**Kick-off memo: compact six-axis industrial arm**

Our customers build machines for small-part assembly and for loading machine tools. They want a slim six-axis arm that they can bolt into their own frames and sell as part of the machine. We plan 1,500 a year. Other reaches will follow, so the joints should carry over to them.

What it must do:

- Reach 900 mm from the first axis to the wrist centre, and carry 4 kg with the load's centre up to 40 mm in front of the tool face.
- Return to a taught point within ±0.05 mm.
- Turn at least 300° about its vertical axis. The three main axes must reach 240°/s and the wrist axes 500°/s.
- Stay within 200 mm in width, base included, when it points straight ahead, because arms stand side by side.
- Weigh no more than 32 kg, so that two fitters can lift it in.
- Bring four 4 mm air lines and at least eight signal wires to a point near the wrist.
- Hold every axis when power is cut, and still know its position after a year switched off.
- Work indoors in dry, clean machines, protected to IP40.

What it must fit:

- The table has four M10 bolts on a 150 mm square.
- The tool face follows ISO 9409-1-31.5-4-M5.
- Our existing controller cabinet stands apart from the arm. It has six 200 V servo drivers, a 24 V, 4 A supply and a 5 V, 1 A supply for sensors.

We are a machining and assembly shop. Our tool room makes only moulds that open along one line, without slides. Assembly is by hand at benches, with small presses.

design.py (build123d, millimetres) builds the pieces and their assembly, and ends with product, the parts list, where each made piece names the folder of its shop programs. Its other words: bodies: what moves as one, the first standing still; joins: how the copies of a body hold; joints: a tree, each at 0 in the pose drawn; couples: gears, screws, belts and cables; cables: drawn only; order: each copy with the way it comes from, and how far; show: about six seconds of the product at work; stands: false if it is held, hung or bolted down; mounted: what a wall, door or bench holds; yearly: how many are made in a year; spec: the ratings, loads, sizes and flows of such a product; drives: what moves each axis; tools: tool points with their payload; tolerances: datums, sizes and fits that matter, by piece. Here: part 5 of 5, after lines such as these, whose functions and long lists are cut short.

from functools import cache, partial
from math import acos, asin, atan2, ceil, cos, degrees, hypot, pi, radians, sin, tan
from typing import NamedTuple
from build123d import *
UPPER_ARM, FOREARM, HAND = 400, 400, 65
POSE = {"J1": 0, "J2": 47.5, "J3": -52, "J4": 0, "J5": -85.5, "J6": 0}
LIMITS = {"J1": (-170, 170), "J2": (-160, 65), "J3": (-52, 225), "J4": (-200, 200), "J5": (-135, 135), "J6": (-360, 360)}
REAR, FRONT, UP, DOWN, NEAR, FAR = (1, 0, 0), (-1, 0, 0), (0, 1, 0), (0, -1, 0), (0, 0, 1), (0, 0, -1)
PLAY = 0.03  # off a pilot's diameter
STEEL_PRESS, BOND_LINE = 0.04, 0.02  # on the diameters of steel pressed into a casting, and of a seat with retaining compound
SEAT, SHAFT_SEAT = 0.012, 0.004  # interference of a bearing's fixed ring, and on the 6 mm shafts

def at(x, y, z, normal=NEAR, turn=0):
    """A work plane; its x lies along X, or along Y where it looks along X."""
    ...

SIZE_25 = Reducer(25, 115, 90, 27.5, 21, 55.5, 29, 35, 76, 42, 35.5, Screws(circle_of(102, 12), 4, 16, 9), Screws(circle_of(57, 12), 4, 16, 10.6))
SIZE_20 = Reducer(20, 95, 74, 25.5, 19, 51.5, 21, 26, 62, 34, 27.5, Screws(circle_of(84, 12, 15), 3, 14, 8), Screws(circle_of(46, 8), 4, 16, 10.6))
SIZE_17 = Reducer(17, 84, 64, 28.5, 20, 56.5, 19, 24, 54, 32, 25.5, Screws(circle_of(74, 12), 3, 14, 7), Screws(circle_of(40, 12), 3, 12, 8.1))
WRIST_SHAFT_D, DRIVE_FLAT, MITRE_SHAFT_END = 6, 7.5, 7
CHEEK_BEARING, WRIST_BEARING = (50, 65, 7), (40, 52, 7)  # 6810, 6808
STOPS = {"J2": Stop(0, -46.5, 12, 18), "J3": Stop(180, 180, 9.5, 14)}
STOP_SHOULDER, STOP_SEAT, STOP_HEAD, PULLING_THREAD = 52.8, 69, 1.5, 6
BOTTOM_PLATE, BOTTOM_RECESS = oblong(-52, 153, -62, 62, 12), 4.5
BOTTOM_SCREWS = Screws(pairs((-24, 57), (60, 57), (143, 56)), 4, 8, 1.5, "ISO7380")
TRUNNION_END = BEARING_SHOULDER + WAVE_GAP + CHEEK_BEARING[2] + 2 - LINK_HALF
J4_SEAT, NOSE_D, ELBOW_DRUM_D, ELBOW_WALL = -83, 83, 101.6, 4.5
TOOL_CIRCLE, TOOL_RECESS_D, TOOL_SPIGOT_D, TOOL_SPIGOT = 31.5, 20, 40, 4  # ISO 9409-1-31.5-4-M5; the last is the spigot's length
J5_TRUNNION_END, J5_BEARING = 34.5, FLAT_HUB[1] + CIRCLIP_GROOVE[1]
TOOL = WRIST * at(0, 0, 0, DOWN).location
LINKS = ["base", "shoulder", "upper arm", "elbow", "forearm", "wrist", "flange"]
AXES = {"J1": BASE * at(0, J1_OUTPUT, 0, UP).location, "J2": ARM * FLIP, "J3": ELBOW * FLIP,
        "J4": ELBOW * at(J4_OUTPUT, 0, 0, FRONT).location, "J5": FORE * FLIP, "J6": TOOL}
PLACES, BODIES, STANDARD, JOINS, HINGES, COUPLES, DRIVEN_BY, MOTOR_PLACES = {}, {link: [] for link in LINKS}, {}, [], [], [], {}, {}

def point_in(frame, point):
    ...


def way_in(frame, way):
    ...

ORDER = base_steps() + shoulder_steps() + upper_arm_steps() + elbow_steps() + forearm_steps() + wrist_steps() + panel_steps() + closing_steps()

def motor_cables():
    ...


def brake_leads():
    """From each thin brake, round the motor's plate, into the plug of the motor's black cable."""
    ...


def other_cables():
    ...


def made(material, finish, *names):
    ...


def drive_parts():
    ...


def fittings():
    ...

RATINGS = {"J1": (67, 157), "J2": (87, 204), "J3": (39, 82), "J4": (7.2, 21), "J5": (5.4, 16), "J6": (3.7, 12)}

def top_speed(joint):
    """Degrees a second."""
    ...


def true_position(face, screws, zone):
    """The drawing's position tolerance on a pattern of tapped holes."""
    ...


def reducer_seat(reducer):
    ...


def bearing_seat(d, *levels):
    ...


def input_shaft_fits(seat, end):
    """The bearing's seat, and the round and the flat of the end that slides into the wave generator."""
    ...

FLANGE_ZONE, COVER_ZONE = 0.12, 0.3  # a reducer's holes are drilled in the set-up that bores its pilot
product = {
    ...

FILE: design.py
    "pieces": {
        **made("aluminium A356", "#e4e6e4 paint", "Base", "Shoulder", "Upper arm root", "Upper arm extension", "Upper arm fork",
               "Elbow", "Forearm extension", "Forearm fork"),
        **made("ABS", "#e4e6e4 plastic", "Shoulder cover", "Upper arm cover", "Forearm cover", "Shoulder rear cover", "Elbow rear cover"),
        **made("steel C45", "nickel", "J1 ring", "J1 hub", "J1 stop dog"),
        **made("steel C45", "blackened steel", "Trunnion", "J5 trunnion", "J5 input shaft", "J6 cross shaft", "J6 input shaft", "Tool flange",
               "J2 pilot ring", "J3 pilot ring", "J2 stop dog", "J3 stop dog"),
        **made("alloy steel 42CrMo4", "blackened steel", "J2 stop pin", "J3 stop pin"),
        **made("stainless steel 303", "stainless steel", "Wrist body"),
        **made("aluminium 6061-T6", "#e4e6e4 paint", "Wrist ring"),
        **made("aluminium 6061-T6", "aluminium", "J1 pulley", "J2 pulley", "J3 pulley", "J4 pulley", "J2 input hub", "J3 input hub", "J5 cap", "Fixture bar"),
        **made("acetal (POM)", "white plastic", "J1 sleeve", "J4 sleeve", "Trunnion sleeve", "J2 shaft guard", "J3 shaft guard"),
        **made("steel DC01", "zinc steel", "Large motor plate", "J2 motor plate", "Small motor plate", "J4 motor plate", "Harness clamp", "Bottom plate"),
        **made("steel DC01", "#e4e6e4 paint", "Connector plate", "Battery cover", "Shoulder lid"),
        **made("aluminium 5052-H32", "dark grey paint", "Keel plate"),
        **made("FR4", "green plastic", "Gyro board", "Battery board"),
        **drive_parts(), **fittings(), **{name: {"bought": size, "finish": "zinc steel"} for name, size in STANDARD.items()}},
    "tolerances": {"Trunnion": bearing_seat(CHEEK_BEARING[0] + SEAT, TRUNNION_END - 5),
                   "J5 trunnion": bearing_seat(WRIST_BEARING[0] + SEAT, J5_TRUNNION_END - 6),
                   "J5 input shaft": input_shaft_fits(34, 27), "J6 input shaft": input_shaft_fits(20, 45),
                   "J6 cross shaft": bearing_seat(WRIST_SHAFT_D + SHAFT_SEAT, 20),
                   "Tool flange": bearing_seat(TOOL_SPIGOT_D - PLAY, HAND - TOOL_SPIGOT / 2),  # keeps the spigot inside 40 h8
                   **{f"{joint} stop pin": bearing_seat(stop.shank + STEEL_PRESS, STOP_SEAT - 8) for joint, stop in STOPS.items()},
                   "Base": {"features": true_position(at(0, BOTTOM_RECESS, 0, DOWN), BOTTOM_SCREWS, COVER_ZONE)},
                   "Upper arm root": {"features": reducer_seat(SIZE_25)},
                   "Elbow": {"features": reducer_seat(SIZE_20) + true_position(at(J4_SEAT, 0, 0, FRONT), SIZE_17.flange_screws, FLANGE_ZONE)}},
    "bodies": BODIES,
    "joins": JOINS,
    "joints": [{"name": joint, "type": "hinge", "on": LINKS[k], "moves": LINKS[k + 1], "at": point_in(axis, (0, 0, 0)), "axis": way_in(axis, NEAR),
                "range": [limit - POSE[joint] for limit in LIMITS[joint]]} for k, (joint, axis) in enumerate(AXES.items())] + HINGES,

    "couples": COUPLES,
    "drives": [{"joint": joint, "by": DRIVEN_BY[joint], "rated": rated, "peak": peak, "speed": top_speed(joint), "brake": True, **({"with": "J5"} if joint == "J6" else {})}
               for joint, (rated, peak) in RATINGS.items()],
    "tools": [{"on": "Tool flange-1", "at": point_in(TOOL, (0, 0, HAND)), "payload_kg": 4}],
    # Electrics. The controller has a cabinet of its own, on 200 to 240 V; its stop button opens two contactors ahead of the six drivers and drops the brakes.
    #   Power socket: drivers 1 and 2, 200 V, 2.8 A (8.5 A peak), to the J1 and J2 motors; driver 3, 1.4 A (4.2 A), to J3; drivers 4 to 6, 0.6 A (1.8 A), to J4,
    #     J5 and J6. One black cable a motor, with its earth core and the pair of its brake; the drivers trip on overload.
    #     Brake rail 24 V 4 A: three outputs of 0.3 A to J1 to J3, and three over-excitation drivers (24 V 0.7 A for 0.2 s, then 7 V 0.2 A) to the
    #     thin brakes of J4 to J6, which have a two-core lead each to their motor's plug.
    #     Lamp output 24 V 20 mA, a red and a black wire.
    #     Large pins: six phases of J1 and J2 (0.5 mm2), six motor earths and the protective earth, 13 of 14. Small pins: twelve phases,
    #     twelve brake cores and the lamp's two, 26 of 27.
    #     Protective earth: green wire to the stud on the connector plate; each link that carries a motor is earthed through it.
    #   Signal socket: rail 5 V 1 A, to six encoders (one grey cable each, to the serial input of its driver) and two gyro boards (thin grey leads, RS-485).
    #     Four contacts an encoder, four for both gyro boards and one for the screens, 29 of 32.
    #   Battery board: 3.6 V 2.6 Ah for 0.18 mA (20 months), a red two-core lead to the signal socket, where it joins the encoder cables.
    #   User lines: nine wires, 30 V 1 A, from socket to socket, and four blue air tubes, 6 bar, from the unions onto the outlets' barbs.
    "cables": motor_cables() + brake_leads() + other_cables(),
    "order": ORDER,
    "show": [{"move": {"J1": -70, "J2": -70, "J3": 40, "J5": 30}, "seconds": 1.2},
             {"move": {"J2": -95, "J3": 45, "J5": 50, "J6": -180}, "seconds": 0.8},
             {"move": {"J2": -60, "J3": 45, "J5": 15}, "seconds": 0.7},
             {"move": {"J1": 105, "J3": 80, "J4": 90, "J5": 130, "J6": 190}, "seconds": 1.6},
             {"move": {"J2": -90, "J3": 45, "J4": 0, "J5": 45}, "seconds": 1},
             {"move": dict.fromkeys(POSE, 0), "seconds": 1.3}],
    "stands": False,
    "mounted": ["Base-1"],
    "spec": {"grams": 29000, "volts": 200, "ip": 40, "mates": [["Tool flange-1", f"PCD {TOOL_CIRCLE}"], ["Base-1", "holes 150"]]},
}
